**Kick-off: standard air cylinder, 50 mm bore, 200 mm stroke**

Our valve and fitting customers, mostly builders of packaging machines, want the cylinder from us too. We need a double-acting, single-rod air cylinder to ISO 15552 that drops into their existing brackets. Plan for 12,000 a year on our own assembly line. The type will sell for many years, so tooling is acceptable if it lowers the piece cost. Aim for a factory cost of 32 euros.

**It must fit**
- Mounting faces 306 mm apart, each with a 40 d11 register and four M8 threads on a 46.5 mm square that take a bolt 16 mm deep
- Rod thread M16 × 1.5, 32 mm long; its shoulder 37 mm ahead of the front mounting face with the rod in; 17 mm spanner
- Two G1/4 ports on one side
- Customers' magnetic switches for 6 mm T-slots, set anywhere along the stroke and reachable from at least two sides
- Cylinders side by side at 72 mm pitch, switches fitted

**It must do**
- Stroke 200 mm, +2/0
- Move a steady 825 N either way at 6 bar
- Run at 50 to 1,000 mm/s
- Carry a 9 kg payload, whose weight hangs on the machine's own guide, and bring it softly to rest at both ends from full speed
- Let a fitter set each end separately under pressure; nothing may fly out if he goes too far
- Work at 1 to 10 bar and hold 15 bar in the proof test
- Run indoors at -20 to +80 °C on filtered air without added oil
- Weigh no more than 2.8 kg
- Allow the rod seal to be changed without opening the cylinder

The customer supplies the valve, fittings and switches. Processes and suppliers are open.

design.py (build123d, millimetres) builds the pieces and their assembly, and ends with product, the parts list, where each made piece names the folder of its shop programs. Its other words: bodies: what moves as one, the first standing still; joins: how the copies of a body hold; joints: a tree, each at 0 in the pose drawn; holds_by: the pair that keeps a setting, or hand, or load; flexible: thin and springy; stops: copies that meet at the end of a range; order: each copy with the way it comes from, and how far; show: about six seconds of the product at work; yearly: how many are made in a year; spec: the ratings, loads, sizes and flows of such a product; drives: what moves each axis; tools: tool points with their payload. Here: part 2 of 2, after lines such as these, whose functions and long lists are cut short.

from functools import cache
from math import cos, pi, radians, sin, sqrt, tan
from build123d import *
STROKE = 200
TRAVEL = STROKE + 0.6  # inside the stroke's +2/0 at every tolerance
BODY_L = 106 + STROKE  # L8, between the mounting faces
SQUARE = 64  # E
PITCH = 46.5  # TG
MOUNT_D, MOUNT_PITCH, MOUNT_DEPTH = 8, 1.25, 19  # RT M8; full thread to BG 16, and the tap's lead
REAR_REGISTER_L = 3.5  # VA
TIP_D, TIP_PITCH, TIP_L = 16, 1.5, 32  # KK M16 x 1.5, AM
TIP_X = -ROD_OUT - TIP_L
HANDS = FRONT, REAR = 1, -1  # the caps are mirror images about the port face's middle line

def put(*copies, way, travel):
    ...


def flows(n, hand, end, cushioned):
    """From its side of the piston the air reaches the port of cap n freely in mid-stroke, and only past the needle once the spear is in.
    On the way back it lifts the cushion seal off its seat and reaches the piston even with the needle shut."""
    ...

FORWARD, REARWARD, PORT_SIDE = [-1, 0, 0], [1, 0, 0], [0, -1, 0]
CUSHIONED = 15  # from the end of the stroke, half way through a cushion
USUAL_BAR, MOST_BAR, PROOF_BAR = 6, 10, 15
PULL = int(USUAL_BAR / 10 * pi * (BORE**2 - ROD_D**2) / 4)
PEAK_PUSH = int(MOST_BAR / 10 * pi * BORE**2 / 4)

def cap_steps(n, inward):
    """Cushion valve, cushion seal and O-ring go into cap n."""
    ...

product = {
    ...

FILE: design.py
    "order": [
        {"put": ["Barrel-1"]},
        {"group": "piston rod", "steps": [
            {"put": ["Rod-1"]},
            put("Front spear-1", way=REARWARD, travel=75),
            put("Bumper-1", way=REARWARD, travel=40),
            {"group": "piston", "steps": [
                {"put": ["Piston-1"]},
                put("Magnet-1", way=FORWARD, travel=20),
                put("Guide ring-1", way=REARWARD, travel=20),
                put("Piston seal-1", way=FORWARD, travel=15),
                put("Piston seal-2", way=REARWARD, travel=15),
                put("Pilot O-ring-1", way=FORWARD, travel=10)]},
            put("@piston", way=REARWARD, travel=45),
            put("Bumper-2", way=REARWARD, travel=15),
            put("Rear spear-1", way=REARWARD, travel=20),
            put("Washer-1", way=REARWARD, travel=10),
            put("Piston screw-1", way=REARWARD, travel=55)]},  # 30 N m
        # Bore, rod, bush, guide ring and all seals are greased for life with lithium soap grease, NLGI 2
        put("@piston rod", way=REARWARD, travel=360),
        {"group": "front end", "steps": [
            {"put": ["Front cap-1"]},
            put("Bush-1", way=FORWARD, travel=40),
            put("Rod seal-1", way=FORWARD, travel=20),
            *cap_steps(1, REARWARD)]},
        put("@front end", way=FORWARD, travel=120),
        # All eight cap screws are tightened crosswise to 10 N m: 6.8 kN each, 140 MPa on a seat of 48 mm2, under the casting's yield of 160
        put(*[f"Cap screw-{n}" for n in range(1, 5)], way=FORWARD, travel=55),
        {"group": "rear end", "steps": [{"put": ["Rear cap-1"]}, *cap_steps(2, FORWARD)]},
        put("@rear end", way=REARWARD, travel=50),
        put(*[f"Cap screw-{n}" for n in range(5, 9)], way=REARWARD, travel=55),
        put("Rod nut-1", way=FORWARD, travel=35),
    ],
    "show": [{"move": {"stroke": TRAVEL - 30}, "seconds": 0.8}, {"move": {"stroke": TRAVEL}, "seconds": 0.5},
             {"move": {"spin": 90}, "seconds": 0.6},
             {"move": {"stroke": 30}, "seconds": 0.8}, {"move": {"stroke": 0}, "seconds": 0.5},
             {"move": {"front cushion": 360, "rear cushion": 360, "spin": 0}, "seconds": 0.8},
             {"move": {"stroke": TRAVEL}, "seconds": 0.9}, {"move": {"stroke": 0, "front cushion": 0, "rear cushion": 0}, "seconds": 1.1}],
    "spec": {"size": [BODY_L - TIP_X + REAR_REGISTER_L, SQUARE, SQUARE],
             "grams": 2300,
             "mates": [[cap, face] for cap in ("Front cap-1", "Rear cap-1") for face in ("G1/4", f"holes {PITCH}")]
                      + [["Rod-1", f"M{TIP_D}x{TIP_PITCH}"], ["Cap screw-1", f"M{MOUNT_D}"], ["Cap screw-5", f"M{MOUNT_D}"]],
             "work": [{"drive": "stroke", "by": "fluid", "out": "stroke", "travel": STROKE, "newtons": 825, "rated": PULL}],  # a steady load: 0.7 of the push
             "loads": [{"in": "Barrel-1", "bar": PROOF_BAR}, {"joint": "stroke", "newtons": PEAK_PUSH}],
             "flows": [*flows(0, FRONT, "front", TRAVEL - CUSHIONED), *flows(1, REAR, "rear", CUSHIONED)]},
}
